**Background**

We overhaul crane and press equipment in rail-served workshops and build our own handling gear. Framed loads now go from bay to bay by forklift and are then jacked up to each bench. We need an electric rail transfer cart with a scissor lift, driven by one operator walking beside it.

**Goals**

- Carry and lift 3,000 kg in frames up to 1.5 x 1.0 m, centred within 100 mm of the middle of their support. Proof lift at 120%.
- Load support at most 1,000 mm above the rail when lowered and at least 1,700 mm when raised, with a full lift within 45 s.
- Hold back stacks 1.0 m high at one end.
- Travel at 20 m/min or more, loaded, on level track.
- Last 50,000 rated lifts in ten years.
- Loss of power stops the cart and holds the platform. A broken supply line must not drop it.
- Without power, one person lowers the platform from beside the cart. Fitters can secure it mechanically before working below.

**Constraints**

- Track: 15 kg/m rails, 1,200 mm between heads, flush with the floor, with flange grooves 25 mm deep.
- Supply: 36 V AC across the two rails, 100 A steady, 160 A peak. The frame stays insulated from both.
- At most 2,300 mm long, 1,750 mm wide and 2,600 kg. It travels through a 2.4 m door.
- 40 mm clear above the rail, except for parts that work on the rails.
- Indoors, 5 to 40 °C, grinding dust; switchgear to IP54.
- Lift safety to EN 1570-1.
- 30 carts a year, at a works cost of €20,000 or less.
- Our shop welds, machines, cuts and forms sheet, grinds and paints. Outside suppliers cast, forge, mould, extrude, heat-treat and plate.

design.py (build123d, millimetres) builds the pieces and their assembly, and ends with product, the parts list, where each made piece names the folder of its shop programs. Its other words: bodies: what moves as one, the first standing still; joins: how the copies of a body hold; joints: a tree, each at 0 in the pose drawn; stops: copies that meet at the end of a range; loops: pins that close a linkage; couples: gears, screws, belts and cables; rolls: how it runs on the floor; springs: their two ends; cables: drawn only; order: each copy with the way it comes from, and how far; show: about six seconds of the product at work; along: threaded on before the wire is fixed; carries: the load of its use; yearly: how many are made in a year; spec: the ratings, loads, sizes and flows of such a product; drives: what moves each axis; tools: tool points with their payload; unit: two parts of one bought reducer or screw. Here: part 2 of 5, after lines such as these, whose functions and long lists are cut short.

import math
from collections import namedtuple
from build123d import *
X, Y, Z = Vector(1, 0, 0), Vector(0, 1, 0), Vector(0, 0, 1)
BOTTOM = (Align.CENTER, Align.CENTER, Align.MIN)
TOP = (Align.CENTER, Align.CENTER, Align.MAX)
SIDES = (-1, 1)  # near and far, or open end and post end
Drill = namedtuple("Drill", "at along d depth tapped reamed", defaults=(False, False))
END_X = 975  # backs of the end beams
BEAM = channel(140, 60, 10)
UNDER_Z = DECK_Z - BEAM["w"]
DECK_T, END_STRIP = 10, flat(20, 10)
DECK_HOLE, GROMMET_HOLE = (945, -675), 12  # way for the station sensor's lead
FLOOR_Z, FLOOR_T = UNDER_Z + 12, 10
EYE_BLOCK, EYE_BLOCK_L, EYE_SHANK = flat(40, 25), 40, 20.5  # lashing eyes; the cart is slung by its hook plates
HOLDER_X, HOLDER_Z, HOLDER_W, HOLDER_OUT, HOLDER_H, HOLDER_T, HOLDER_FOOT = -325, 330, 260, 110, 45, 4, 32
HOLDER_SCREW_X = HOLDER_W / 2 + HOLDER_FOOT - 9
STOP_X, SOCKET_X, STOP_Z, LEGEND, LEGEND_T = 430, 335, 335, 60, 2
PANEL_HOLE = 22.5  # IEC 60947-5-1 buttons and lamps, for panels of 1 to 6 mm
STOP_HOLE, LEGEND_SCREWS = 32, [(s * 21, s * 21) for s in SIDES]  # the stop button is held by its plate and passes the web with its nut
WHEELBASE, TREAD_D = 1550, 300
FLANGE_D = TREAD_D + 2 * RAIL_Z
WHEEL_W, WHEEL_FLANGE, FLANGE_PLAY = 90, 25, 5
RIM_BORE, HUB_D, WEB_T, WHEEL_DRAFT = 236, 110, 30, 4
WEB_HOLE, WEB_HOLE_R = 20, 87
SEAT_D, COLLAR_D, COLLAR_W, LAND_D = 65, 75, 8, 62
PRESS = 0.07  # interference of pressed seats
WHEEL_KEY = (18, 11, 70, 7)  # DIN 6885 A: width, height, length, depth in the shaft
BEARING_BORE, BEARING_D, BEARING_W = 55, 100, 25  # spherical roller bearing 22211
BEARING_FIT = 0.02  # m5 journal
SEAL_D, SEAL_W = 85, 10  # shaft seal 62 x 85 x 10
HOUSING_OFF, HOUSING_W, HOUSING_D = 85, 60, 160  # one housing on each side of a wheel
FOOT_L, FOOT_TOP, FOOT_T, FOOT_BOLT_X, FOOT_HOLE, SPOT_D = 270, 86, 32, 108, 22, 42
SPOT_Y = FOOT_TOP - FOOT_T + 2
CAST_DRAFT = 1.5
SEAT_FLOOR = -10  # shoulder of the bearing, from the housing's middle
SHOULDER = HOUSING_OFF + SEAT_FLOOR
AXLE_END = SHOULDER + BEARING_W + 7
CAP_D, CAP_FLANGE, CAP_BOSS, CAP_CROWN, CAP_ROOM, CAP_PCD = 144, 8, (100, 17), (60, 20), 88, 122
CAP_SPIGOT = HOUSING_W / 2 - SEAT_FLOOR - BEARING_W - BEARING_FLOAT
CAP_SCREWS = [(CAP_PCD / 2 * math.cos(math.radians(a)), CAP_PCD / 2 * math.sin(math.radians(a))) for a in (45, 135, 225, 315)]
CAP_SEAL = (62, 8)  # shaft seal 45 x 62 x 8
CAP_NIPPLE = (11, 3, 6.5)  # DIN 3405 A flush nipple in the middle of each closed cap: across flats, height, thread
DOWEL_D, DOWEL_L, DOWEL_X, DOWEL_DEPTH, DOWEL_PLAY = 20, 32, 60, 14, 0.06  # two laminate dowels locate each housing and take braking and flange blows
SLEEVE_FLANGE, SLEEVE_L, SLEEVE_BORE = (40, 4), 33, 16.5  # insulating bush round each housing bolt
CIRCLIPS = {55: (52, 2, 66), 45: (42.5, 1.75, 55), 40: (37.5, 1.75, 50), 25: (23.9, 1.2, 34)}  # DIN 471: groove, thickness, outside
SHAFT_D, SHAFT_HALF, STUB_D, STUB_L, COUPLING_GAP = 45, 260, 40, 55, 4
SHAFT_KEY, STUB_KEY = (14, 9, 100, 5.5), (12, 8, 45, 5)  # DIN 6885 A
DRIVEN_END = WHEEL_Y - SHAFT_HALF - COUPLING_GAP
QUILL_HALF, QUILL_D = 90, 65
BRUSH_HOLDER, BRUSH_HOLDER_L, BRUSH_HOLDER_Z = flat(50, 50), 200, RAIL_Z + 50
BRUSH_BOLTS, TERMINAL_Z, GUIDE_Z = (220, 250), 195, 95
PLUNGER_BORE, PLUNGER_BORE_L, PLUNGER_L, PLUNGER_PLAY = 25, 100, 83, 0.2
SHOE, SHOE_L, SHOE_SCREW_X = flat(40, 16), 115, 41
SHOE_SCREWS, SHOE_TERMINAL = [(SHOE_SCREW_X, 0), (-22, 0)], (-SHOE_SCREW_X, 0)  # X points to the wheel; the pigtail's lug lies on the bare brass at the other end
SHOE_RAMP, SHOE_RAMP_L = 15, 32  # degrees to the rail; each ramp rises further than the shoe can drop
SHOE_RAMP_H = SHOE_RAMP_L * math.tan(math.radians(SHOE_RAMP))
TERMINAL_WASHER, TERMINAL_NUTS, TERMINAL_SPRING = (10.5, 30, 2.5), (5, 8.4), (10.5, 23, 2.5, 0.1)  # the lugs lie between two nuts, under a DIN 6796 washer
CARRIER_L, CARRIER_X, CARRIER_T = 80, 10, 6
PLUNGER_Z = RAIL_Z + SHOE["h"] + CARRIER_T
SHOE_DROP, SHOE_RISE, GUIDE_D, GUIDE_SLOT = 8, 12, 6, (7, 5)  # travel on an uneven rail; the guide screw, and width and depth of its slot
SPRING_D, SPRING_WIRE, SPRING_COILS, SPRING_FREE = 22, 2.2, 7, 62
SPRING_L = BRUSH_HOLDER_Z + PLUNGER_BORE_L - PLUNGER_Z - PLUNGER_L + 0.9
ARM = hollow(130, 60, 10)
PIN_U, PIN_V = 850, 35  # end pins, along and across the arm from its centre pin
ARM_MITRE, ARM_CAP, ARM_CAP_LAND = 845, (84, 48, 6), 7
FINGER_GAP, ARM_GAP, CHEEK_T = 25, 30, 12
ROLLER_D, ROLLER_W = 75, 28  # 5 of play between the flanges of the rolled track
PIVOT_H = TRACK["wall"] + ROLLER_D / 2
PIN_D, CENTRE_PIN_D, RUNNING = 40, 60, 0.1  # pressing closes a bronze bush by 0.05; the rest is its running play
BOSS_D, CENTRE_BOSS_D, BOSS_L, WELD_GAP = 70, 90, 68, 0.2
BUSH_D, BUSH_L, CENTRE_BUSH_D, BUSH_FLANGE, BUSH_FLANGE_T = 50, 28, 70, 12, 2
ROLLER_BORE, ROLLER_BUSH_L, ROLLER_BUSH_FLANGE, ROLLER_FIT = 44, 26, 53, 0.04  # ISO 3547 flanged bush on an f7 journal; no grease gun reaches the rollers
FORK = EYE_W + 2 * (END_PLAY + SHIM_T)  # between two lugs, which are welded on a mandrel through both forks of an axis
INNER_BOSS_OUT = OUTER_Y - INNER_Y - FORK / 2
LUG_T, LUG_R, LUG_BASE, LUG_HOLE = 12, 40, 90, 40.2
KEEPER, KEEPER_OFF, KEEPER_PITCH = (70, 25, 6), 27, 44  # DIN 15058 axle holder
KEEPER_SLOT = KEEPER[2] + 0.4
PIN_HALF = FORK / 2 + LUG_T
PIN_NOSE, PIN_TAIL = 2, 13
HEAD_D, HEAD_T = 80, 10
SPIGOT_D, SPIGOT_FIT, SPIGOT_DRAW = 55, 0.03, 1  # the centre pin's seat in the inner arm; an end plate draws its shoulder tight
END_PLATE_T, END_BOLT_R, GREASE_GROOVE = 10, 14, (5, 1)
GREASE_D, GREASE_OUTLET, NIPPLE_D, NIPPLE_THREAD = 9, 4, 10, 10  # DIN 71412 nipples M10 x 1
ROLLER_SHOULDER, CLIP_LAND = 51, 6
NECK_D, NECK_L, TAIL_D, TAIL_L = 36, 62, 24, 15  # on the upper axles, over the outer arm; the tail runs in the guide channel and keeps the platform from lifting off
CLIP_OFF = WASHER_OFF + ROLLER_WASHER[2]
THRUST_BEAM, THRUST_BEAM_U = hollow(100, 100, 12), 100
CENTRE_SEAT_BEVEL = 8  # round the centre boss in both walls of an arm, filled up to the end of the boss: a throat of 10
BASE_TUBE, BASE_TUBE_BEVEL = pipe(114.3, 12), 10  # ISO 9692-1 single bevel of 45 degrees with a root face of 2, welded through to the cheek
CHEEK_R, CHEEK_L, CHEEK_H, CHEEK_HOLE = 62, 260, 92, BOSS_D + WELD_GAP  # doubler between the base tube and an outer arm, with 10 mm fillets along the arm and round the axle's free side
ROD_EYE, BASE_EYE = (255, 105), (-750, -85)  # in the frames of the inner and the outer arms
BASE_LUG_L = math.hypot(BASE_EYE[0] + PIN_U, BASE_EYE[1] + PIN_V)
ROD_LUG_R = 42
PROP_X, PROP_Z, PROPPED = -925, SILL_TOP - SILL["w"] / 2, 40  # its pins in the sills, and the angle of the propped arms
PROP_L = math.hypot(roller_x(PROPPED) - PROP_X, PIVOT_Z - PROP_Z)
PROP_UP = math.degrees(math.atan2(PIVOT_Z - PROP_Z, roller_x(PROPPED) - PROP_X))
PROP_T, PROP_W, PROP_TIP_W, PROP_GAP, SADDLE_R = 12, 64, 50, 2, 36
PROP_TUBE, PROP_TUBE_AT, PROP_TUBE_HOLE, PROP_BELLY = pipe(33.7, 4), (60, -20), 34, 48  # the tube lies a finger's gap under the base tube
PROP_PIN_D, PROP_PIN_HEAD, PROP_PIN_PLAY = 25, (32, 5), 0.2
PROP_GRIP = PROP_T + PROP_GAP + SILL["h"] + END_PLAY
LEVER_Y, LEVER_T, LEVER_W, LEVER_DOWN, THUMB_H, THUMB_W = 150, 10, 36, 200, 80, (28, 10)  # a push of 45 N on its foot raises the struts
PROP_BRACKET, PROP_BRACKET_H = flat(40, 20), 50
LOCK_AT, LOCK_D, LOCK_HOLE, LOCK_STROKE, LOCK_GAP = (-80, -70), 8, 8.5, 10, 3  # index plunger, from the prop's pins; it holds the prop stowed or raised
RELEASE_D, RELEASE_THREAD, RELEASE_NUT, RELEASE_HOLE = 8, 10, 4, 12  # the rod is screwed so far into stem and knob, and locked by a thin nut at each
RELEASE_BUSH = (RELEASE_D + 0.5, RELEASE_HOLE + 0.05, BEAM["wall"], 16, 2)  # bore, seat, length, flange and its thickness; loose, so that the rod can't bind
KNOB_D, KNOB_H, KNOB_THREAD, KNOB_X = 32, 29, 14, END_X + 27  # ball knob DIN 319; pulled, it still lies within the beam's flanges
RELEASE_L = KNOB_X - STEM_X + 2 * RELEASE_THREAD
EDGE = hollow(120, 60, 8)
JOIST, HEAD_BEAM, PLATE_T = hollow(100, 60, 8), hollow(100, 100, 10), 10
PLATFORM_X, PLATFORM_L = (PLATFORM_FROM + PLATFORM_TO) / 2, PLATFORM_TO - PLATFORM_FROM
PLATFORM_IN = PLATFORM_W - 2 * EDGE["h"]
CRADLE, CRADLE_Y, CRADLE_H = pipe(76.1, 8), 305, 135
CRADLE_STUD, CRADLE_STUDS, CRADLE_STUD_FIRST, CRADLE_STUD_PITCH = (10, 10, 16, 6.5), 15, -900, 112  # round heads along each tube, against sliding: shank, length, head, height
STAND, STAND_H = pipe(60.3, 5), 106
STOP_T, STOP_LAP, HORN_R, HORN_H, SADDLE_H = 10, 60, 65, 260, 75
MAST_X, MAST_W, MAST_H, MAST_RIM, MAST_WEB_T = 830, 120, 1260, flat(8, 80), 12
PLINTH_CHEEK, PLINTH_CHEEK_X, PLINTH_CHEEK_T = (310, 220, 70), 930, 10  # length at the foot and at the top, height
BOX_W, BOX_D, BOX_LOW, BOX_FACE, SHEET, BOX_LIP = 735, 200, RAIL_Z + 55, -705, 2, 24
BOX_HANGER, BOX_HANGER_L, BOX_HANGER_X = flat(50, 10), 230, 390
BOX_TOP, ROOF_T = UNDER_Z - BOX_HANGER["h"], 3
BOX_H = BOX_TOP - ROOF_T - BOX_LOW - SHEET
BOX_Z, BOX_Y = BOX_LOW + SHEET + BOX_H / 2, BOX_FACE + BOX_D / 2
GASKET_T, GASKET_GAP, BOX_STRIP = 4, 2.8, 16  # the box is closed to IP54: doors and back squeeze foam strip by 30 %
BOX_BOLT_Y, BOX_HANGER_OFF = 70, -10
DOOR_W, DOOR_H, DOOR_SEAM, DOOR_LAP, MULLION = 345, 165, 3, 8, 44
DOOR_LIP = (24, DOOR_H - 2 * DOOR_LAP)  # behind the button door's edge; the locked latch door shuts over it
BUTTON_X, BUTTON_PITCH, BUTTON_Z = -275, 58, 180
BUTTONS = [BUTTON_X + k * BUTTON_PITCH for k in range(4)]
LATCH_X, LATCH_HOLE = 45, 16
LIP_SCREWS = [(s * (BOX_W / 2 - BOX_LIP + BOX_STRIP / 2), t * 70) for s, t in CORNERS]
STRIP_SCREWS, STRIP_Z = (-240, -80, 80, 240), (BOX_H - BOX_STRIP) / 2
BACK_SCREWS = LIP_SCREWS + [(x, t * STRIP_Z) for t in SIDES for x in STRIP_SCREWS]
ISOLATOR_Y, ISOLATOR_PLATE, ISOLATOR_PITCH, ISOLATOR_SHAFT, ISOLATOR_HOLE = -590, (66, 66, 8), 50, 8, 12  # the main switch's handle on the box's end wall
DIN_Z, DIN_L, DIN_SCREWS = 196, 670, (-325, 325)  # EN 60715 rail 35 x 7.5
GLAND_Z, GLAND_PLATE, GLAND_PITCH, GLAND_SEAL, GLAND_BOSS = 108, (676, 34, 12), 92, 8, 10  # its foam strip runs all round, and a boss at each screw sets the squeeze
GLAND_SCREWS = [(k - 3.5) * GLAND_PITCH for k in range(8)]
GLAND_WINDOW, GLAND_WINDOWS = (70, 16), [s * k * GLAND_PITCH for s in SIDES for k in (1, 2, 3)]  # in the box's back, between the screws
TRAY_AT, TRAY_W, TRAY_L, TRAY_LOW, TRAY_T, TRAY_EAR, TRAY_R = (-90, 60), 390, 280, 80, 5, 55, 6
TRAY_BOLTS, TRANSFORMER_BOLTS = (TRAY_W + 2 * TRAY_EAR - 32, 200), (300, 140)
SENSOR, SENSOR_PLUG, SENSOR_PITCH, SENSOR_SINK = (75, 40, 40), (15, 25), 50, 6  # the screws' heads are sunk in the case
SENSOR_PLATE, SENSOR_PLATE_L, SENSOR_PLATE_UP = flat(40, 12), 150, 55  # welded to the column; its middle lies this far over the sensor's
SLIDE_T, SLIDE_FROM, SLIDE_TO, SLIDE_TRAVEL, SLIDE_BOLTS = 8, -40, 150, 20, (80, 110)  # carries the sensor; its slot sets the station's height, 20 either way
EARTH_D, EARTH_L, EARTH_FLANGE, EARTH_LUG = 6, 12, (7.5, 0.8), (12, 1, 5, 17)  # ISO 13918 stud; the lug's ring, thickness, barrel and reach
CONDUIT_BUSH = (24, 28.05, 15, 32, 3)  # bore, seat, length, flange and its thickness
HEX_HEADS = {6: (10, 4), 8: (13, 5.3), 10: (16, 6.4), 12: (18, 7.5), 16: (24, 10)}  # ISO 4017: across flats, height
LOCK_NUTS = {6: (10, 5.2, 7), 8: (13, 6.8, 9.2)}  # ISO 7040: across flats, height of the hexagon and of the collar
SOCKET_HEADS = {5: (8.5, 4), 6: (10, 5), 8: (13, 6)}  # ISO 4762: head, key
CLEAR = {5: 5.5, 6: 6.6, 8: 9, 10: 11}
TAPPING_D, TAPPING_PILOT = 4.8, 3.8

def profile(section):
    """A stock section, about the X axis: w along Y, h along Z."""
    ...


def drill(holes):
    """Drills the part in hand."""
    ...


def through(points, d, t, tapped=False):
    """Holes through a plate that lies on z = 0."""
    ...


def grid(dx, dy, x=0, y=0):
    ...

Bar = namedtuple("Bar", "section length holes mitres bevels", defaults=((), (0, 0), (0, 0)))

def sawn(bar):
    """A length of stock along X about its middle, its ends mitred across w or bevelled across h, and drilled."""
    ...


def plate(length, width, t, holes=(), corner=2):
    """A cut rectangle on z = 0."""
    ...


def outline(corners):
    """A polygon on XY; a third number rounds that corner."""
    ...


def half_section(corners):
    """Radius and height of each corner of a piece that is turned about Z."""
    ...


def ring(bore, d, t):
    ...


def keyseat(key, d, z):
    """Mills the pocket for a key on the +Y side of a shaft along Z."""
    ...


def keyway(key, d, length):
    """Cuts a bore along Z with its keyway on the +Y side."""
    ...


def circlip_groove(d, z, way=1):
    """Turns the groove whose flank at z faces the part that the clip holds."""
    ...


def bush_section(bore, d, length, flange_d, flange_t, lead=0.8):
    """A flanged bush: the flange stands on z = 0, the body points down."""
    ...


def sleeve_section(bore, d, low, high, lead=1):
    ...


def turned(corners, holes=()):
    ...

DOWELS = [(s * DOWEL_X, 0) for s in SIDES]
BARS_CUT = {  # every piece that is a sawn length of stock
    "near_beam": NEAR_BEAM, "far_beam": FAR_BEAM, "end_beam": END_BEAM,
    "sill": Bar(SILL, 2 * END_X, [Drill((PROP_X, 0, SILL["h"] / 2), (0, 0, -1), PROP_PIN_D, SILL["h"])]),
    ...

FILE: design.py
def hat(width, height, ear, t, r):
    """A folded hat section on XZ: crown on z = 0, ears turned outward at the top."""
    half = [(width / 2, 0, r + t), (width / 2, height - t, r), (width / 2 + ear, height - t), (width / 2 + ear, height),
            (width / 2 - t, height, r + t), (width / 2 - t, t, r)]
    return half_section(half + [(-c[0], *c[1:]) for c in reversed(half)])


def make_pendant_holder():
    with BuildPart() as part:
        extrude(hat(HOLDER_W, HOLDER_OUT, HOLDER_FOOT, HOLDER_T, HOLDER_T), HOLDER_H / 2, both=True)
        drill(Drill((s * HOLDER_SCREW_X, 0, HOLDER_OUT), (0, 0, -1), CLEAR[6], HOLDER_T) for s in SIDES)
    return part.part


TRAY_H = FLOOR_Z - TRAY_LOW
TRAY_HOLES = through(grid(*TRANSFORMER_BOLTS), CLEAR[8], TRAY_T)


def make_transformer_tray():
    with BuildPart() as part:
        extrude(hat(TRAY_W, TRAY_H, TRAY_EAR, TRAY_T, TRAY_R), TRAY_L / 2, both=True)
        drill(Drill((x, y, TRAY_H), (0, 0, -1), CLEAR[10], TRAY_T) for x, y in grid(*TRAY_BOLTS))
        drill(TRAY_HOLES)
    return part.part


SLIDE_HOLES = through([(s * SENSOR_PITCH / 2, 0) for s in SIDES], 5, SLIDE_T, True)


def make_sensor_slide():
    """The sensor sits at the origin; X points up the column."""
    with BuildPart() as part:
        with BuildSketch():
            with Locations(((SLIDE_FROM + SLIDE_TO) / 2, 0)):
                RectangleRounded(SLIDE_TO - SLIDE_FROM, SENSOR_PLATE["w"], 4)
            with Locations((sum(SLIDE_BOLTS) / 2, 0)):
                SlotCenterToCenter(SLIDE_BOLTS[1] - SLIDE_BOLTS[0] + 2 * SLIDE_TRAVEL, CLEAR[8], mode=Mode.SUBTRACT)
        extrude(amount=SLIDE_T)
        drill(SLIDE_HOLES)
    return part.part


def make_release_rod():
    """Threaded at both ends."""
    with BuildPart() as part:
        Cylinder(RELEASE_D / 2, RELEASE_L, align=BOTTOM)
    return part.part


def make_legend_plate():
    return plate(LEGEND, LEGEND, LEGEND_T, through([(0, 0)], PANEL_HOLE, LEGEND_T) + through(LEGEND_SCREWS, CLEAR[6], LEGEND_T))


# ================================================================ Maintenance prop: stowed, with its pins at the origin
PROP_HOLES = through([(0, 0)], PROP_PIN_D, PROP_T)
BEAM_FACE, BEAM_UNDER = -END_X - PROP_X, UNDER_Z - PROP_Z
THUMB_X = (BEAM_FACE + THUMB_H * math.sin(math.radians(PROP_UP))) / math.cos(math.radians(PROP_UP))
LOCK_HOLES = through([tuple(Vector(LOCK_AT).rotate(Axis.Z, -turn))[:2] for turn in (0, PROP_UP)], LOCK_HOLE, LEVER_T)


def make_prop():
    """A strut; the roller axle comes to rest in the saddle at its tip."""
    saddle = PROP_L - BOSS_D / 2 + SADDLE_R
    with BuildPart() as part:
        with BuildSketch() as shape:
            with BuildLine():
                heel = CenterArc((0, 0), PROP_W / 2, 90, 180)
                Polyline(heel @ 1, (PROP_TUBE_AT[0], -PROP_BELLY), (saddle, -PROP_TIP_W / 2), (saddle, PROP_TIP_W / 2), heel @ 0)
            make_face()
            with Locations((saddle, 0)):
                Circle(SADDLE_R, mode=Mode.SUBTRACT)
            fillet(shape.vertices().group_by(Axis.X)[-1], 2)
            fillet(shape.vertices().sort_by(Axis.Y)[0], 60)
            with Locations(PROP_TUBE_AT):
                Circle(PROP_TUBE_HOLE / 2, mode=Mode.SUBTRACT)
        extrude(amount=PROP_T)
        drill(PROP_HOLES)
    return part.part


def make_prop_lever():
    """Stowed, its shoulder lies under the end beam; raised, its thumb meets the beam's web."""
    front, back, hub = BEAM_FACE - BEAM["h"], BEAM_FACE - BEAM["h"] + LEVER_W, PROP_TUBE_HOLE / 2 + 7
    x, y = PROP_TUBE_AT
    with BuildPart() as part:
        with BuildSketch():
            add(outline([(x + hub, y + hub, 20), (THUMB_X + THUMB_W[0], y + hub, 10), (THUMB_X + THUMB_W[1], THUMB_H, 4), (THUMB_X, THUMB_H), (THUMB_X, BEAM_UNDER, 6),
                         (front, BEAM_UNDER, 4), (front, -LEVER_DOWN, 12), (back, -LEVER_DOWN, 12), (back, -LEVER_DOWN / 2, 30), (x + hub, y - hub, 20)]))
            with Locations(PROP_TUBE_AT):
                Circle(PROP_TUBE_HOLE / 2, mode=Mode.SUBTRACT)
        extrude(amount=LEVER_T)
        drill(LOCK_HOLES)
    return part.part


# ================================================================ Wheels, axles and their housings
FLANGE_ROOT = WHEEL_FLANGE - WHEEL_W / 2
WHEEL_LEAN = (WHEEL_W - WEB_T) / 2 * math.tan(math.radians(WHEEL_DRAFT))
WEB_HOLES = [Drill((WEB_HOLE_R * math.cos(a), WEB_HOLE_R * math.sin(a), WEB_T / 2), (0, 0, -1), WEB_HOLE, WEB_T) for a in (k * math.pi / 2 for k in range(4))]
WHEEL_TYRE = [(FLANGE_D / 2, -WHEEL_W / 2, 3), (FLANGE_D / 2, FLANGE_ROOT - 4, 6), (TREAD_D / 2, FLANGE_ROOT, 6),
              (TREAD_D / 2, WHEEL_W / 2 - 3), (TREAD_D / 2 - 3, WHEEL_W / 2)]


def wheel_dish(side, stock=0):
    """The cast hollow between hub and rim, outward; stock lengthens its walls."""
    face, lean = side * (WHEEL_W / 2 + stock), WHEEL_LEAN + stock * math.tan(math.radians(WHEEL_DRAFT))
    hub, rim = HUB_D / 2 + WHEEL_LEAN, RIM_BORE / 2 - WHEEL_LEAN
    return [(hub - lean, face), (hub, side * WEB_T / 2, 10), (rim, side * WEB_T / 2, 10), (rim + lean, face)]


def make_wheel():
    """Single flange; the axis is Z, the flange toward -Z."""
    r, face = SEAT_D / 2, WHEEL_W / 2
    with BuildPart() as part:
        revolve(half_section([(r + 1.5, -face), *wheel_dish(-1), *WHEEL_TYRE, *reversed(wheel_dish(1)), (r + 1.5, face), (r, face - 1.5), (r, 1.5 - face)]), Axis.Z)
        keyway(WHEEL_KEY, SEAT_D, WHEEL_W)
        drill(WEB_HOLES)
    return part.part


JOURNAL_R, SEAT_R = (BEARING_BORE + BEARING_FIT) / 2, (SEAT_D + PRESS) / 2
COLLAR_BACK = WHEEL_W / 2 + COLLAR_W
JOURNAL = [(JOURNAL_R - 1, AXLE_END), (JOURNAL_R, AXLE_END - 1), (JOURNAL_R, SHOULDER), (LAND_D / 2 - 1, SHOULDER), (LAND_D / 2, SHOULDER - 3)]
AXLE_FRONT = [*JOURNAL, (LAND_D / 2, WHEEL_W / 2), (SEAT_R - 1, WHEEL_W / 2), (SEAT_R, WHEEL_W / 2 - 3), (SEAT_R, -WHEEL_W / 2),
              (COLLAR_D / 2 - 0.5, -WHEEL_W / 2), (COLLAR_D / 2, -WHEEL_W / 2 - 0.5)]  # from the outer end to the collar
AXLE_BACK = [*JOURNAL, (LAND_D / 2, COLLAR_BACK), (COLLAR_D / 2 - 0.5, COLLAR_BACK), (COLLAR_D / 2, COLLAR_BACK - 0.5)]  # from the inner end to the collar
STUB_R = (STUB_D + BEARING_FIT) / 2


def stub(end, r):
    """The seat of a coupling's hub on a shaft of radius r that ends at end."""
    return [(STUB_R - 1, end), (STUB_R, end - 1), (STUB_R, end - STUB_L), (r - 0.5, end - STUB_L), (r, end - STUB_L - 1.5)]


DRIVEN_BACK = [*stub(DRIVEN_END, SHAFT_D / 2), (SHAFT_D / 2, AXLE_END), *AXLE_BACK]
SHAFT_R = (SHAFT_D - 0.05) / 2
SHAFT_HALF_SECTION = stub(SHAFT_HALF, SHAFT_R)


def axle(back):
    with BuildPart() as part:
        revolve(half_section([(0, AXLE_END), *AXLE_FRONT, *[(r, -z) for r, z in reversed(back)], (0, -back[0][1])]), Axis.Z)
        for way in SIDES:
            circlip_groove(BEARING_BORE, way * (SHOULDER + BEARING_W), way)
        keyseat(WHEEL_KEY, SEAT_D, 0)
        if back is DRIVEN_BACK:
            keyseat(STUB_KEY, STUB_D, STUB_L / 2 - DRIVEN_END)
    return part.part


def make_idle_axle():
    return axle(AXLE_BACK)


def make_driven_axle():
    return axle(DRIVEN_BACK)


def make_drive_shaft():
    with BuildPart() as part:
        revolve(half_section([(0, SHAFT_HALF), *SHAFT_HALF_SECTION, *[(r, -z) for r, z in reversed(SHAFT_HALF_SECTION)], (0, -SHAFT_HALF)]), Axis.Z)
        keyseat(SHAFT_KEY, SHAFT_D, 0)
        for way in SIDES:
            circlip_groove(SHAFT_D, way * QUILL_HALF, way)
            keyseat(STUB_KEY, STUB_D, way * (SHAFT_HALF - STUB_L / 2))
    return part.part


def housing_blank(top, front):
    """The casting's outside, drafted both ways from its middle: the foot reaches y = top, the cap's face z = front."""
    r, under = HOUSING_D / 2, FOOT_TOP - FOOT_T
    with BuildPart() as part:
        with BuildSketch() as shape:
            with BuildLine():
                Polyline((r, 0), (r, under), (FOOT_L / 2, under), (FOOT_L / 2, top), (-FOOT_L / 2, top), (-FOOT_L / 2, under), (-r, under), (-r, 0))
                ThreePointArc((-r, 0), (0, -r), (r, 0))
            make_face()
            fillet([v for v in shape.vertices() if abs(v.Y - under) < 1e-6], 6)
        extrude(shape.sketch, front, dir=Z, taper=CAST_DRAFT)
        extrude(shape.sketch, HOUSING_W / 2, dir=-Z, taper=CAST_DRAFT)
    return part.part


CAP_TAP_DEPTH, CAP_TAP_DRILL = 16, 20


def make_bearing_housing():
    """Hangs by its foot (+Y); the bearing goes in from +Z, the seal from -Z."""
    half = HOUSING_W / 2
    with BuildPart() as part:
        add(housing_blank(FOOT_TOP + 3, half))
        split(bisect_by=Plane((0, FOOT_TOP, 0), z_dir=-Y))
        revolve(half_section([(0, half), (BEARING_D / 2 + 1, half), (BEARING_D / 2, half - 1), (BEARING_D / 2, SEAT_FLOOR), (SEAL_D / 2, SEAT_FLOOR),
                              (SEAL_D / 2, 1 - half), (SEAL_D / 2 + 1, -half), (0, -half)]), Axis.Z, mode=Mode.SUBTRACT)
        for s in SIDES:
            drill([Drill((s * FOOT_BOLT_X, SPOT_Y, 0), (0, 1, 0), FOOT_HOLE, FOOT_T), Drill((s * FOOT_BOLT_X, SPOT_Y, 0), (0, -1, 0), SPOT_D, 10)])
        drill(Drill((x, FOOT_TOP, 0), (0, -1, 0), DOWEL_D, DOWEL_DEPTH) for x, _ in DOWELS)
        drill(Drill((x, y, half), (0, 0, -1), 8, CAP_TAP_DEPTH) for x, y in CAP_SCREWS)
        drill(Drill((x, y, half), (0, 0, -1), 6.8, CAP_TAP_DRILL) for x, y in CAP_SCREWS)
    return part.part


SPIGOT_R, CAP_FLOOR = (BEARING_D - 0.1) / 2, 4
CAP_UNDERSIDE = [(SPIGOT_R - 1, -CAP_SPIGOT), (SPIGOT_R, 1 - CAP_SPIGOT), (SPIGOT_R, 0), (CAP_D / 2 - 0.5, 0), (CAP_D / 2, 0.5)]
CAP_RIM = [(CAP_D / 2, CAP_FLANGE - 1), (CAP_D / 2 - 1, CAP_FLANGE), (CAP_BOSS[0] / 2, CAP_FLANGE), (CAP_BOSS[0] / 2, CAP_BOSS[1] - 3), (CAP_BOSS[0] / 2 - 3, CAP_BOSS[1])]
CAP_TOP = [(CAP_CROWN[0] / 2 + 3, CAP_BOSS[1]), (CAP_CROWN[0] / 2, CAP_CROWN[1])]
CAP_HOLES = through(CAP_SCREWS, CLEAR[8], CAP_FLANGE)
CAP_GREASE_WAY = [Drill((0, 0, CAP_CROWN[1]), (0, 0, -1), d, deep) for d, deep in ((NIPPLE_D, NIPPLE_THREAD), (GREASE_D, CAP_CROWN[1]))]
CAP_LIP_R, CAP_SEAL_Z = SHAFT_D / 2 + 2.5, CAP_BOSS[1] - CAP_SEAL[1]


def make_bearing_cap():
    return turned([(0, CAP_FLOOR), (CAP_ROOM / 2, CAP_FLOOR), (CAP_ROOM / 2, -CAP_SPIGOT), *CAP_UNDERSIDE, *CAP_RIM, *CAP_TOP, (0, CAP_CROWN[1])], CAP_HOLES + CAP_GREASE_WAY)


def make_through_cap():
    """On the inner housing of a driven wheel, with a seat for the shaft seal"""
    seal = CAP_SEAL[0] / 2
    return turned([(CAP_LIP_R, CAP_FLOOR), (CAP_ROOM / 2, CAP_FLOOR), (CAP_ROOM / 2, -CAP_SPIGOT), *CAP_UNDERSIDE, *CAP_RIM,
                   (seal + 1, CAP_BOSS[1]), (seal, CAP_BOSS[1] - 1), (seal, CAP_SEAL_Z), (CAP_LIP_R, CAP_SEAL_Z)], CAP_HOLES)


DOWEL_R, DOWEL_SEAT_R = (DOWEL_D - DOWEL_PLAY) / 2, (DOWEL_D + PRESS) / 2
DOWEL_NOSE = [(DOWEL_R - 2, DOWEL_L), (DOWEL_R, DOWEL_L - 4), (DOWEL_R, DOWEL_DEPTH + 3), (DOWEL_SEAT_R, DOWEL_DEPTH + 1)]
DOWEL_FOOT = [(DOWEL_SEAT_R, 1), (DOWEL_SEAT_R - 1, 0)]


def make_housing_dowel():
    """Pressed into the housing's foot; its nose slips into the pad's hole."""
    return turned([(0, DOWEL_L), *DOWEL_NOSE, *DOWEL_FOOT, (0, 0)])


INSULATING_BUSH = bush_section(SLEEVE_BORE, FOOT_HOLE - 0.2, SLEEVE_L, *SLEEVE_FLANGE)


def make_insulating_bush():
    return turned(INSULATING_BUSH)


# ================================================================ Collectors
HOLDER_HALF = BRUSH_HOLDER["w"] / 2
HOLDER_HOLES = ([Drill((HOLDER_HALF, 0, z), (-1, 0, 0), CLEAR[8], 2 * HOLDER_HALF) for z in BRUSH_BOLTS]
                + [Drill((0, HOLDER_HALF, GUIDE_Z), (0, -1, 0), GUIDE_D, HOLDER_HALF - 8, True)]
                + [Drill((0, HOLDER_HALF, TERMINAL_Z), (0, -1, 0), TERMINAL_WASHER[0], 2 * HOLDER_HALF)])
DRILL_POINT = PLUNGER_BORE / 2 / math.tan(math.radians(59))


def make_collector_holder():
    """Laminate block that guides the plunger and insulates it; z is its height on the cart."""
    top = BRUSH_HOLDER_Z + PLUNGER_BORE_L
    with BuildPart() as part:
        with BuildSketch(Plane.XY.offset(BRUSH_HOLDER_Z)):
            Rectangle(BRUSH_HOLDER["w"], BRUSH_HOLDER["h"])
        extrude(amount=BRUSH_HOLDER_L)
        revolve(half_section([(0, BRUSH_HOLDER_Z), (PLUNGER_BORE / 2, BRUSH_HOLDER_Z), (PLUNGER_BORE / 2, top), (0, top + DRILL_POINT)]), Axis.Z, mode=Mode.SUBTRACT)
        drill(HOLDER_HOLES)
    return part.part


PLUNGER_R, PLUNGER_LEAD = (PLUNGER_BORE - PLUNGER_PLAY) / 2, 0.8
PLUNGER_SLOT = (GUIDE_SLOT[0], 0, SHOE_DROP + SHOE_RISE + GUIDE_D, GUIDE_SLOT[1])
PLUNGER_SLOT_Z = GUIDE_Z - PLUNGER_Z + (SHOE_DROP - SHOE_RISE) / 2


def make_collector_plunger():
    """The guide screw runs in its slot, which ends the travel and keeps the shoe along the rail."""
    with BuildPart() as part:
        Cylinder(PLUNGER_R, PLUNGER_L, align=BOTTOM)
        chamfer(part.edges().filter_by(GeomType.CIRCLE), PLUNGER_LEAD)
        keyseat(PLUNGER_SLOT, PLUNGER_BORE, PLUNGER_SLOT_Z)
    return part.part


SHOE_NOSE = [(SHOE_L / 2 - SHOE_RAMP_L, -SHOE["h"] / 2), (SHOE_L / 2, SHOE_RAMP_H - SHOE["h"] / 2)]


def make_collector_shoe():
    """A ramp at each end lifts it over rail joints and out of crossings."""
    with BuildPart() as part:
        add(sawn(BARS_CUT["collector_shoe"]))
        for end in SIDES:
            ramp = [*SHOE_NOSE, (SHOE_L / 2, -SHOE["h"] / 2)]
            extrude(half_section([(end * x, z) for x, z in ramp]), SHOE["w"] / 2, both=True, mode=Mode.SUBTRACT)
    return part.part


def make_shoe_carrier():
    """It stops short of the shoe's terminal, and carries no current."""
    return plate(CARRIER_L, SHOE["w"], CARRIER_T, through([(x - CARRIER_X, y) for x, y in SHOE_SCREWS], CLEAR[6], CARRIER_T), corner=6)


def make_collector_spring():
    return ring(SPRING_D - 2 * SPRING_WIRE, SPRING_D, SPRING_L)


# ================================================================ Scissor
ARM_TIP = (PIN_U + 8, PIN_V + 3)  # beyond this corner the mitre's point is milled away


def make_arm():
    """All four arms: X along, Y across, Z through; the pin at +X lies above the middle, the one at -X below."""
    with BuildPart() as part:
        add(sawn(Bar(ARM, 2 * ARM_MITRE, mitres=(45, 45))))
        with BuildSketch():
            Circle(CENTRE_BOSS_D / 2)
            with PolarLocations(0, 2):
                with Locations((PIN_U, PIN_V)):
                    Circle(BOSS_D / 2)
                with Locations(ARM_TIP):
                    Rectangle(BOSS_D, BOSS_D, align=(Align.MIN, Align.MIN))
        extrude(amount=ARM["h"], both=True, mode=Mode.SUBTRACT)
        with Locations(*[Plane((0, 0, s * ARM["h"] / 2), z_dir=Z * s) for s in SIDES]):
            Cone(CENTRE_BOSS_D / 2, CENTRE_BOSS_D / 2 + CENTRE_SEAT_BEVEL, CENTRE_SEAT_BEVEL, align=TOP, mode=Mode.SUBTRACT)
    return part.part


def make_arm_cap():
    return plate(*ARM_CAP, corner=4)


PIVOT_BOSS = sleeve_section(BUSH_D, BOSS_D - WELD_GAP, -BOSS_L / 2, BOSS_L / 2)
INNER_BOSS = sleeve_section(SPIGOT_D, CENTRE_BOSS_D - WELD_GAP, -BOSS_L / 2, INNER_BOSS_OUT, lead=0.5)
OUTER_BOSS = sleeve_section(CENTRE_BUSH_D, CENTRE_BOSS_D - WELD_GAP, -BOSS_L / 2, BOSS_L / 2)


def make_pivot_boss():
    return turned(PIVOT_BOSS)


def make_inner_centre_boss():
    return turned(INNER_BOSS)


def make_outer_centre_boss():
    return turned(OUTER_BOSS)


PIN_R, CENTRE_PIN_R, BOSS_R = (PIN_D - RUNNING) / 2, (CENTRE_PIN_D - RUNNING) / 2, (BOSS_D - WELD_GAP) / 2
ROLLER_END, ROLLER_PIN_R = CLIP_OFF + CLIP_LAND, (PIN_D - ROLLER_FIT) / 2
ROLLER_AXLE = [(ROLLER_PIN_R - 1, ROLLER_END), (ROLLER_PIN_R, ROLLER_END - 1), (ROLLER_PIN_R, ROLLER_SHOULDER), (BOSS_R - 1, ROLLER_SHOULDER), (BOSS_R, ROLLER_SHOULDER - 1),
               (BOSS_R, 1 - BOSS_L / 2), (BOSS_R - 1, -BOSS_L / 2)]
NECK_END = ROLLER_END + NECK_L
TAILED_AXLE = [(TAIL_D / 2 - 1, NECK_END + TAIL_L), (TAIL_D / 2, NECK_END + TAIL_L - 1), (TAIL_D / 2, NECK_END), (NECK_D / 2 - 1, NECK_END), (NECK_D / 2, NECK_END - 1),
               (NECK_D / 2, ROLLER_END), *ROLLER_AXLE]


def roller_axle(section):
    with BuildPart() as part:
        revolve(half_section([(0, section[0][1]), *section, (0, -BOSS_L / 2)]), Axis.Z)
        circlip_groove(PIN_D, CLIP_OFF)
    return part.part


def make_lower_roller_axle():
    return roller_axle(ROLLER_AXLE)


def make_upper_roller_axle():
    return roller_axle(TAILED_AXLE)


ROLLER = sleeve_section(ROLLER_BORE, ROLLER_D, 0, ROLLER_W)
BUSH = bush_section(PIN_D, BUSH_D + PRESS, BUSH_L, BUSH_D + BUSH_FLANGE, BUSH_FLANGE_T)
CENTRE_BUSH = bush_section(CENTRE_PIN_D, CENTRE_BUSH_D + PRESS, BOSS_L - 2, CENTRE_BUSH_D + BUSH_FLANGE, BUSH_FLANGE_T)


def make_roller():
    return turned(ROLLER)


def make_bush():
    return turned(BUSH)


def make_centre_bush():
    return turned(CENTRE_BUSH)


def grease_way(face, z, r):
    """From the nipple in the end face to the running surface at z."""
    return [Drill((0, 0, face), (0, 0, -1), NIPPLE_D, NIPPLE_THREAD), Drill((0, 0, face), (0, 0, -1), GREASE_D, face - z + 3), Drill((0, r, z), (0, -1, 0), GREASE_OUTLET, r)]


PIN_FACE, PIN_BACK, SLOT_FLOOR = PIN_HALF + PIN_NOSE, -PIN_HALF - PIN_TAIL, KEEPER_OFF - KEEPER[1] / 2 - 0.2
PIVOT_PIN = [(PIN_R - 1.5, PIN_FACE), (PIN_R, PIN_FACE - 1.5), (PIN_R, PIN_BACK + 1.5), (PIN_R - 1.5, PIN_BACK)]


def make_pivot_pin():
    """For the four fixed pivots and the cylinders' eyes; the keeper lies in the slot on +Y."""
    with BuildPart() as part:
        revolve(half_section([(0, PIN_FACE), *PIVOT_PIN, (0, PIN_BACK)]), Axis.Z)
        with Locations((0, SLOT_FLOOR, 0.2 - PIN_HALF)):
            Box(PIN_D, PIN_D, KEEPER_SLOT, align=(Align.CENTER, Align.MIN, Align.MAX), mode=Mode.SUBTRACT)
        drill(grease_way(PIN_FACE, 0, PIN_D / 2))
    return part.part


HEAD_R, SEAT_PIN_R = HEAD_D / 2, (SPIGOT_D - SPIGOT_FIT) / 2
CENTRE_JOURNAL_L = FORK - BUSH_FLANGE_T
CENTRE_PIN_L = CENTRE_JOURNAL_L + INNER_BOSS_OUT + BOSS_L / 2 - SPIGOT_DRAW
CENTRE_PIN = [(HEAD_R - 1, HEAD_T), (HEAD_R, HEAD_T - 1), (HEAD_R, 0), (CENTRE_PIN_R, 0), (CENTRE_PIN_R, 0.5 - CENTRE_JOURNAL_L), (CENTRE_PIN_R - 0.5, -CENTRE_JOURNAL_L),
              (SEAT_PIN_R, -CENTRE_JOURNAL_L), (SEAT_PIN_R, 2 - CENTRE_PIN_L), (SEAT_PIN_R - 2, -CENTRE_PIN_L)]
CENTRE_GREASE_Z = -CENTRE_JOURNAL_L / 2
END_BOLTS, END_TAP_DEPTH, END_TAP_DRILL = [(s * END_BOLT_R, 0) for s in SIDES], 23, 27


def make_centre_pin():
    """Clamped in the inner arm, whose thrust beam takes its moment; the outer arm turns on it with its bush in the arm's own plane, at 18 MPa with 3 t."""
    width, depth = GREASE_GROOVE
    with BuildPart() as part:
        revolve(half_section([(0, HEAD_T), *CENTRE_PIN, (0, -CENTRE_PIN_L)]), Axis.Z)
        with BuildSketch(Plane.XY.offset(CENTRE_GREASE_Z)) as groove:
            Circle(CENTRE_PIN_D / 2)
            Circle(CENTRE_PIN_D / 2 - depth, mode=Mode.SUBTRACT)
        extrude(groove.sketch, width / 2, both=True, mode=Mode.SUBTRACT)
        drill(grease_way(HEAD_T, CENTRE_GREASE_Z, CENTRE_PIN_D / 2))
        drill(Drill((x, y, -CENTRE_PIN_L), (0, 0, 1), d, deep) for x, y in END_BOLTS for d, deep in ((10, END_TAP_DEPTH), (8.5, END_TAP_DRILL)))
    return part.part


def make_end_plate():
    with BuildPart() as part:
        Cylinder(HEAD_R, END_PLATE_T, align=BOTTOM)
        drill(through(END_BOLTS, CLEAR[10], END_PLATE_T))
    return part.part


def make_keeper():
    return plate(*KEEPER, through([(s * KEEPER_PITCH / 2, 0) for s in SIDES], CLEAR[8], KEEPER[2]), corner=3)


KEEPER_TAPS = [(-KEEPER_OFF, s * KEEPER_PITCH / 2) for s in SIDES]
LUG_HOLES = through([(0, 0)], LUG_HOLE, LUG_T) + through(KEEPER_TAPS, 8, LUG_T, True)


def make_pivot_lug():
    """Every lug has its pin at the origin, and its foot and keeper toward -X."""
    with BuildPart() as part:
        with BuildSketch():
            with BuildLine():
                nose = CenterArc((0, 0), LUG_R, -90, 180)
                Polyline(nose @ 1, (-PIVOT_H, LUG_BASE / 2), (-PIVOT_H, -LUG_BASE / 2), nose @ 0)
            make_face()
        extrude(amount=LUG_T)
        drill(LUG_HOLES)
    return part.part

def make_base_lug():
    with BuildPart() as part:
        with BuildSketch():
            with BuildLine():
                nose = CenterArc((0, 0), LUG_R, -90, 180)
                Polyline(nose @ 1, (30 - BASE_LUG_L, 52), (15 - BASE_LUG_L, 52), (15 - BASE_LUG_L, -52), (30 - BASE_LUG_L, -52), nose @ 0)
            make_face()
            with Locations((-BASE_LUG_L, 0)):
                Circle(BASE_TUBE["d"] / 2, mode=Mode.SUBTRACT)
            with Locations((28 - BASE_LUG_L, 0)):
                Rectangle(40, BASE_TUBE["d"], align=(Align.MAX, Align.CENTER), mode=Mode.SUBTRACT)
        extrude(amount=LUG_T)
        drill(LUG_HOLES)
    return part.part


def make_rod_lug():
    """Sits over the corner of the thrust beam."""
    half = THRUST_BEAM["w"] / 2
    near, far, top = THRUST_BEAM_U + half - ROD_EYE[0], THRUST_BEAM_U - half - ROD_EYE[0], half - ROD_EYE[1]
    with BuildPart() as part:
        with BuildSketch() as shape:
            with BuildLine():
                nose = CenterArc((0, 0), ROD_LUG_R, 0, -45)
                Polyline(nose @ 1, (near + 16, top - 84), (near, top - 84), (near, top), (far + 12, top), (far + 12, top + 30), (far + 50, ROD_LUG_R), (ROD_LUG_R, ROD_LUG_R), nose @ 0)
            make_face()
            fillet(shape.vertices().filter_by_position(Axis.Y, ROD_LUG_R - 1, ROD_LUG_R + 1), 12)
        extrude(amount=LUG_T)
        drill(LUG_HOLES)
    return part.part


def make_arm_cheek():
    """Its hole sits on the roller axle's inner end; X runs up the arm."""
    low, high = PIN_V - CHEEK_H / 2, PIN_V + CHEEK_H / 2
    with BuildPart() as part:
        with BuildSketch():
            with BuildLine():
                nose = CenterArc((0, 0), CHEEK_R, 100, 180)
                Polyline(nose @ 1, (CHEEK_L, low), (CHEEK_L, high), (CHEEK_L / 3, high), nose @ 0)
            make_face()
            Circle(CHEEK_HOLE / 2, mode=Mode.SUBTRACT)
        extrude(amount=CHEEK_T)
    return part.part


# ================================================================ Platform and cradle
def make_platform_deck():
    return plate(PLATFORM_L - 2 * EDGE["h"], PLATFORM_IN, PLATE_T)


def make_cradle_stand():
    """Along X from the deck; its top is coped to the cradle tube, which runs along Z."""
    with BuildPart() as part:
        extrude(profile(STAND), STAND_H, dir=X)
        with Locations((CRADLE_H, 0, 0)):
            Cylinder(CRADLE["d"] / 2, 2 * STAND["d"], mode=Mode.SUBTRACT)
    return part.part


def make_stop_plate():
    """Closes the cradle's open end with a horn on each tube; Y is the height above the deck."""
    horn, inner = HORN_H - HORN_R, CRADLE_Y - HORN_R
    with BuildPart() as part:
        with BuildSketch():
            add(outline([(CRADLE_Y + HORN_R, horn), (inner, horn), (inner, SADDLE_H, 80), (-inner, SADDLE_H, 80), (-inner, horn),
                         (-CRADLE_Y - HORN_R, horn), (-CRADLE_Y - HORN_R, -STOP_LAP, 10), (CRADLE_Y + HORN_R, -STOP_LAP, 10)]))
            with Locations([(s * CRADLE_Y, horn) for s in SIDES]):
                Circle(HORN_R)
        extrude(amount=STOP_T)
    return part.part


def make_plinth_cheek():
    foot, top, high = PLINTH_CHEEK
    with BuildPart() as part:
        extrude(outline([(0, 0), (0, high, 3), (-top, high, 6), (-foot + 4, 4), (-foot + 4, 0)]), PLINTH_CHEEK_T)
    return part.part


def mast_shape(inset):
    r, straight = MAST_W / 2 - inset, MAST_H - MAST_W / 2
    with BuildSketch() as sketch:
        with BuildLine():
            tip = CenterArc((0, straight), r, 0, 180)
            Polyline(tip @ 1, (-r, 0), (r, 0), tip @ 0)
        make_face()
    return sketch.sketch


def make_mast_rim():
    with BuildPart() as part:
        extrude(mast_shape(0), MAST_RIM["h"] / 2, both=True)
        extrude(mast_shape(MAST_RIM["w"]), MAST_RIM["h"] / 2, both=True, mode=Mode.SUBTRACT)
    return part.part


def make_mast_web():
    with BuildPart() as part:
        extrude(mast_shape(MAST_RIM["w"]), MAST_WEB_T)
    return part.part


# ================================================================ Control box
OPENING_W, OPENING_H = DOOR_SEAM / 2 + DOOR_W - DOOR_LAP - MULLION / 2, DOOR_H - 2 * DOOR_LAP
OPENINGS = [(s * (MULLION + OPENING_W) / 2, 0) for s in SIDES]
DOOR_X = (DOOR_SEAM + DOOR_W) / 2
LIP_PILOTS = [Drill((x, y, BOX_D), (0, 0, -1), TAPPING_PILOT, SHEET) for x, y in LIP_SCREWS]
ISOLATOR_SCREWS = [(0, s * ISOLATOR_PITCH / 2) for s in SIDES]
WALL_HOLES = [Drill((-BOX_W / 2, BOX_Z - DIN_Z + up, ISOLATOR_Y - BOX_FACE + along), (1, 0, 0), d, SHEET)
              for (along, up), d in [((0, 0), ISOLATOR_HOLE)] + [(at, TAPPING_PILOT) for at in ISOLATOR_SCREWS]]
ROOF_L, STRIP_L = 2 * BOX_HANGER_X + 30, BOX_W - 2 * BOX_LIP
BACK_PILOTS = through([(x, DIN_Z - BOX_Z) for x in DIN_SCREWS] + [(x, GLAND_Z - BOX_Z) for x in GLAND_SCREWS], TAPPING_PILOT, SHEET)


def make_box_body():
    """Front frame on z = 0, with both end walls and their lips for the back plate."""
    w = BOX_W / 2
    half = [(w, 0, 2 * SHEET), (w, BOX_D, 2 * SHEET), (w - BOX_LIP, BOX_D), (w - BOX_LIP, BOX_D - SHEET), (w - SHEET, BOX_D - SHEET, SHEET), (w - SHEET, SHEET, SHEET)]
    with BuildPart() as part:
        extrude(half_section(half + [(-c[0], *c[1:]) for c in reversed(half)]), BOX_H / 2, both=True)
        with BuildSketch():
            with Locations(OPENINGS):
                RectangleRounded(OPENING_W, OPENING_H, 5)
        extrude(amount=SHEET, mode=Mode.SUBTRACT)
        drill(LIP_PILOTS + WALL_HOLES)
    return part.part


def make_box_floor():
    return plate(BOX_W, BOX_D, SHEET, corner=2 * SHEET)


def make_box_strip():
    """Joins the lips along floor and roof, so that the back's gasket has a seat all round."""
    with BuildPart() as part:
        Box(STRIP_L, BOX_STRIP, SHEET, align=BOTTOM)
        drill(through([(x, 0) for x in STRIP_SCREWS], TAPPING_PILOT, SHEET))
    return part.part


def make_box_roof():
    return plate(ROOF_L, BOX_D, ROOF_T, through(grid(2 * BOX_HANGER_X, 2 * BOX_BOLT_Y), CLEAR[8], ROOF_T), corner=4)


def make_box_back():
    """Carries the DIN rail on z = 0's far side and the gland plate outside."""
    with BuildPart() as part:
        with BuildSketch():
            RectangleRounded(BOX_W - 4 * SHEET, BOX_H + 2 * SHEET, 3)
            with Locations([(x, GLAND_Z - BOX_Z) for x in GLAND_WINDOWS]):
                RectangleRounded(*GLAND_WINDOW, 3, mode=Mode.SUBTRACT)
        extrude(amount=SHEET)
        drill(through(BACK_SCREWS, CLEAR[5], SHEET) + BACK_PILOTS)
    return part.part


def make_button_door():
    return plate(DOOR_W, DOOR_H, SHEET, through([(x + DOOR_X, BUTTON_Z - BOX_Z) for x in BUTTONS], PANEL_HOLE, SHEET), corner=3)


def make_door_lip():
    return plate(*DOOR_LIP, SHEET)


def make_latch_door():
    return plate(DOOR_W, DOOR_H, SHEET, through([(LATCH_X - DOOR_X, BUTTON_Z - BOX_Z)], LATCH_HOLE + 0.2, SHEET), corner=3)


# ================================================================ Bought: fasteners and machine elements
def hexagon(flats):
    with BuildSketch() as sketch:
        RegularPolygon(flats / 2, 6, major_radius=False)
    return sketch.sketch


def shank(d, length):
    return half_section([(0, 0), (d / 2, 0), (d / 2, 0.6 - length), (d / 2 - 0.6, -length), (0, -length)])


def make_hex_bolt(d, length):
    flats, high = HEX_HEADS[d]
    with BuildPart() as part:
        extrude(hexagon(flats), high)
        revolve(half_section([(0, 0), (flats, 0), (flats, high - flats / 3.5), (flats / 2, high), (0, high)]), Axis.Z, mode=Mode.INTERSECT)
        revolve(shank(d, length), Axis.Z)
    return part.part


def make_socket_screw(d, length):
    head, key = SOCKET_HEADS[d]
    with BuildPart() as part:
        Cylinder(head / 2, d, align=BOTTOM)
        extrude(Pos(0, 0, d) * hexagon(key), -0.55 * d, mode=Mode.SUBTRACT)
        revolve(shank(d, length), Axis.Z)
    return part.part


def make_tapping_screw(length):
    r = TAPPING_D / 2
    return turned([(0, 4), (3, 4), (4.55, 2.3), (4.55, 0), (r, 0), (r, 3.8 - length), (0.5, -length), (0, -length)])


def make_nut(d, flats, high):
    with BuildPart() as part:
        extrude(hexagon(flats), high)
        Hole(d / 2)
    return part.part


def make_lock_nut(d):
    flats, high, collar = LOCK_NUTS[d]
    with BuildPart() as part:
        extrude(hexagon(flats), high)
        with Locations((0, 0, high)):
            Cone(0.47 * flats, 0.4 * flats, collar - high, align=BOTTOM)
        Hole(d / 2)
    return part.part


def make_spring_washer(bore, d, t, rise):
    """A conical washer as tightened: its rim stands on z = 0."""
    return turned([(d / 2, 0), (d / 2, t), (bore / 2, t + rise), (bore / 2, rise)])


def make_clevis_pin():
    r, (head, high), end = (PROP_PIN_D - PROP_PIN_PLAY) / 2, PROP_PIN_HEAD, -PROP_GRIP - 6
    with BuildPart() as part:
        revolve(half_section([(0, high), (head / 2 - 1, high), (head / 2, high - 1), (head / 2, 0), (r, 0), (r, end + 2), (r - 2, end), (0, end)]), Axis.Z)
        circlip_groove(PROP_PIN_D, -PROP_GRIP, -1)
    return part.part


LOCK_THREAD, LOCK_COLLAR = PROP_BRACKET["h"], 10


def make_lock_body():
    """Its collar stands on z = 0; the spring in its bore is not drawn"""
    r, room = LOCK_D / 2 + 0.05, 4 - LOCK_THREAD
    with BuildPart() as part:
        extrude(hexagon(19), LOCK_COLLAR)
        Cylinder(8, LOCK_THREAD, align=TOP)
        Hole(r)
        with Locations((0, 0, room)):
            Cylinder(r + 2, LOCK_STROKE + 3, align=BOTTOM, mode=Mode.SUBTRACT)
    return part.part


def make_lock_pin():
    r, collar, tip = LOCK_D / 2, 4 - LOCK_THREAD, -LOCK_THREAD - LOCK_STROKE
    return turned([(0, LOCK_COLLAR + 22), (15.5, LOCK_COLLAR + 22, 4), (15.5, LOCK_COLLAR + 14), (8, LOCK_COLLAR + 10), (8, LOCK_COLLAR), (r, LOCK_COLLAR),
                   (r, collar + 3), (r + 1.9, collar + 3), (r + 1.9, collar), (r, collar), (r, tip + 1), (r - 1, tip), (0, tip)])


def make_cradle_stud():
    d, length, head, high = CRADLE_STUD
    with BuildPart() as part:
        with BuildSketch(Plane.XZ):
            with BuildLine():
                dome = TangentArc((0, high), (head / 2, 0), tangent=(1, 0))
                Polyline(dome @ 1, (d / 2, 0), (d / 2, -length), (0, -length), dome @ 0)
            make_face()
        revolve(axis=Axis.Z)
    return part.part


def make_key(key):
    with BuildPart() as part:
        with BuildSketch(Plane((0, 0, 0), x_dir=Z, z_dir=Y)):
            SlotOverall(key[2], key[0])
        extrude(amount=key[1])
    return part.part


def make_circlip(d):
    groove, t, outside = CIRCLIPS[d]
    with BuildPart() as part:
        with BuildSketch():
            with Locations((0, -1)):
                Circle(outside / 2 - 1)
            Circle(groove / 2, mode=Mode.SUBTRACT)
            Rectangle(3, outside, align=BOTTOM[::2], mode=Mode.SUBTRACT)
        extrude(amount=t)
    return part.part


def make_bearing_inner():
    """Inner ring with its two rows of rollers."""
    r = BEARING_BORE / 2
    return turned([(r, 0, 1.5), (34, 0), (34, 2), (42, 2), (43.5, BEARING_W / 2), (42, BEARING_W - 2), (34, BEARING_W - 2), (34, BEARING_W), (r, BEARING_W, 1.5)])


def make_bearing_outer():
    return turned([(43, 0), (BEARING_D / 2, 0, 1.5), (BEARING_D / 2, BEARING_W, 1.5), (43, BEARING_W), (42.03, BEARING_W - 2), (43.53, BEARING_W / 2), (42.03, 2)])


def make_seal(bore, d, t):
    r = bore / 2
    return turned([(r, 0), (d / 2, 0), (d / 2, t), (d / 2 - 2, t), (d / 2 - 2, 2.5), (r + 3, 2.5), (r + 3, t - 2), (r, t - 2)])


def make_roller_bush():
    return turned(bush_section(PIN_D, ROLLER_BORE + PRESS, ROLLER_BUSH_L - BUSH_FLANGE_T, ROLLER_BUSH_FLANGE, BUSH_FLANGE_T))


def make_grease_nipple():
    with BuildPart() as part:
        extrude(hexagon(11), 3)
        revolve(half_section([(0, -5.5), (NIPPLE_D / 2, -5.5), (NIPPLE_D / 2, 3), (2, 4.5), (2, 6), (3.25, 7.5), (2.2, 10), (0, 10)]), Axis.Z)
    return part.part


def make_cap_nipple():
    flats, high, length = CAP_NIPPLE
    with BuildPart() as part:
        extrude(hexagon(flats), high)
        revolve(shank(NIPPLE_D, length), Axis.Z)
        revolve(half_section([(0, high), (4, high), (1.5, high - 2), (0, high - 2)]), Axis.Z, mode=Mode.SUBTRACT)
    return part.part


def make_release_knob():
    """Its flat stands on z = 0."""
    with BuildPart() as part:
        with Locations((0, 0, KNOB_H - KNOB_D / 2)):
            Sphere(KNOB_D / 2)
        split(bisect_by=Plane.XY)
        drill([Drill((0, 0, 0), (0, 0, 1), RELEASE_D, KNOB_THREAD)])
    return part.part


def make_release_bush():
    return turned(bush_section(*RELEASE_BUSH))


def make_eye_bolt():
    """DIN 580 M12."""
    with BuildPart() as part:
        with Locations((0, 0, 27)):
            Torus(21, 6, rotation=(90, 0, 0))
        revolve(half_section([(0, 9), (11, 9), (15, 3), (15, 0), (6, 0), (6, -EYE_SHANK), (0, -EYE_SHANK)]), Axis.Z)
    return part.part


def make_conduit_bush():
    return turned(bush_section(*CONDUIT_BUSH))


def make_gasket(opening, width, holes=()):
    """Foam strip laid round an opening, at its free thickness."""
    with BuildPart() as part:
        with BuildSketch():
            Rectangle(opening[0] + 2 * width, opening[1] + 2 * width)
            Rectangle(*opening, mode=Mode.SUBTRACT)
        extrude(amount=GASKET_T)
        drill(through(holes, CLEAR[5], GASKET_T))
    return part.part


def make_grommet():
    r = GROMMET_HOLE / 2
    return turned([(2.5, 2), (r + 2.5, 2), (r + 2.5, 0), (r, 0), (r, -DECK_T), (r + 0.7, -DECK_T), (r - 0.5, -DECK_T - 2), (2.5, -DECK_T - 2)])


def make_earth_stud():
    r, (flange, t) = EARTH_D / 2, EARTH_FLANGE
    return turned([(0, t + EARTH_L), (r - 0.6, t + EARTH_L), (r, t + EARTH_L - 0.6), (r, t), (flange / 2, t), (flange / 2, 0), (0, 0)])


def make_lug(size, stud):
    """Its crimp barrel points along X."""
    d, t, barrel, reach = size
    with BuildPart() as part:
        Cylinder(d / 2, t, align=BOTTOM)
        Box(reach - 6, barrel - 1, t, align=(Align.MIN, Align.CENTER, Align.MIN))
        with Locations(Plane((reach, 0, barrel / 2 + 0.2), z_dir=-X)):
            Cylinder(barrel / 2, reach / 2, align=BOTTOM)
        drill(through([(0, 0)], stud + 0.4, t))
    return part.part


# ================================================================ Bought: travel drive, about the output axis Y, the motor toward -X
def about_x(corners):
    """Place along -X and radius of each corner of a round body."""
    return outline([(-x, r, *rest) for x, r, *rest in corners])
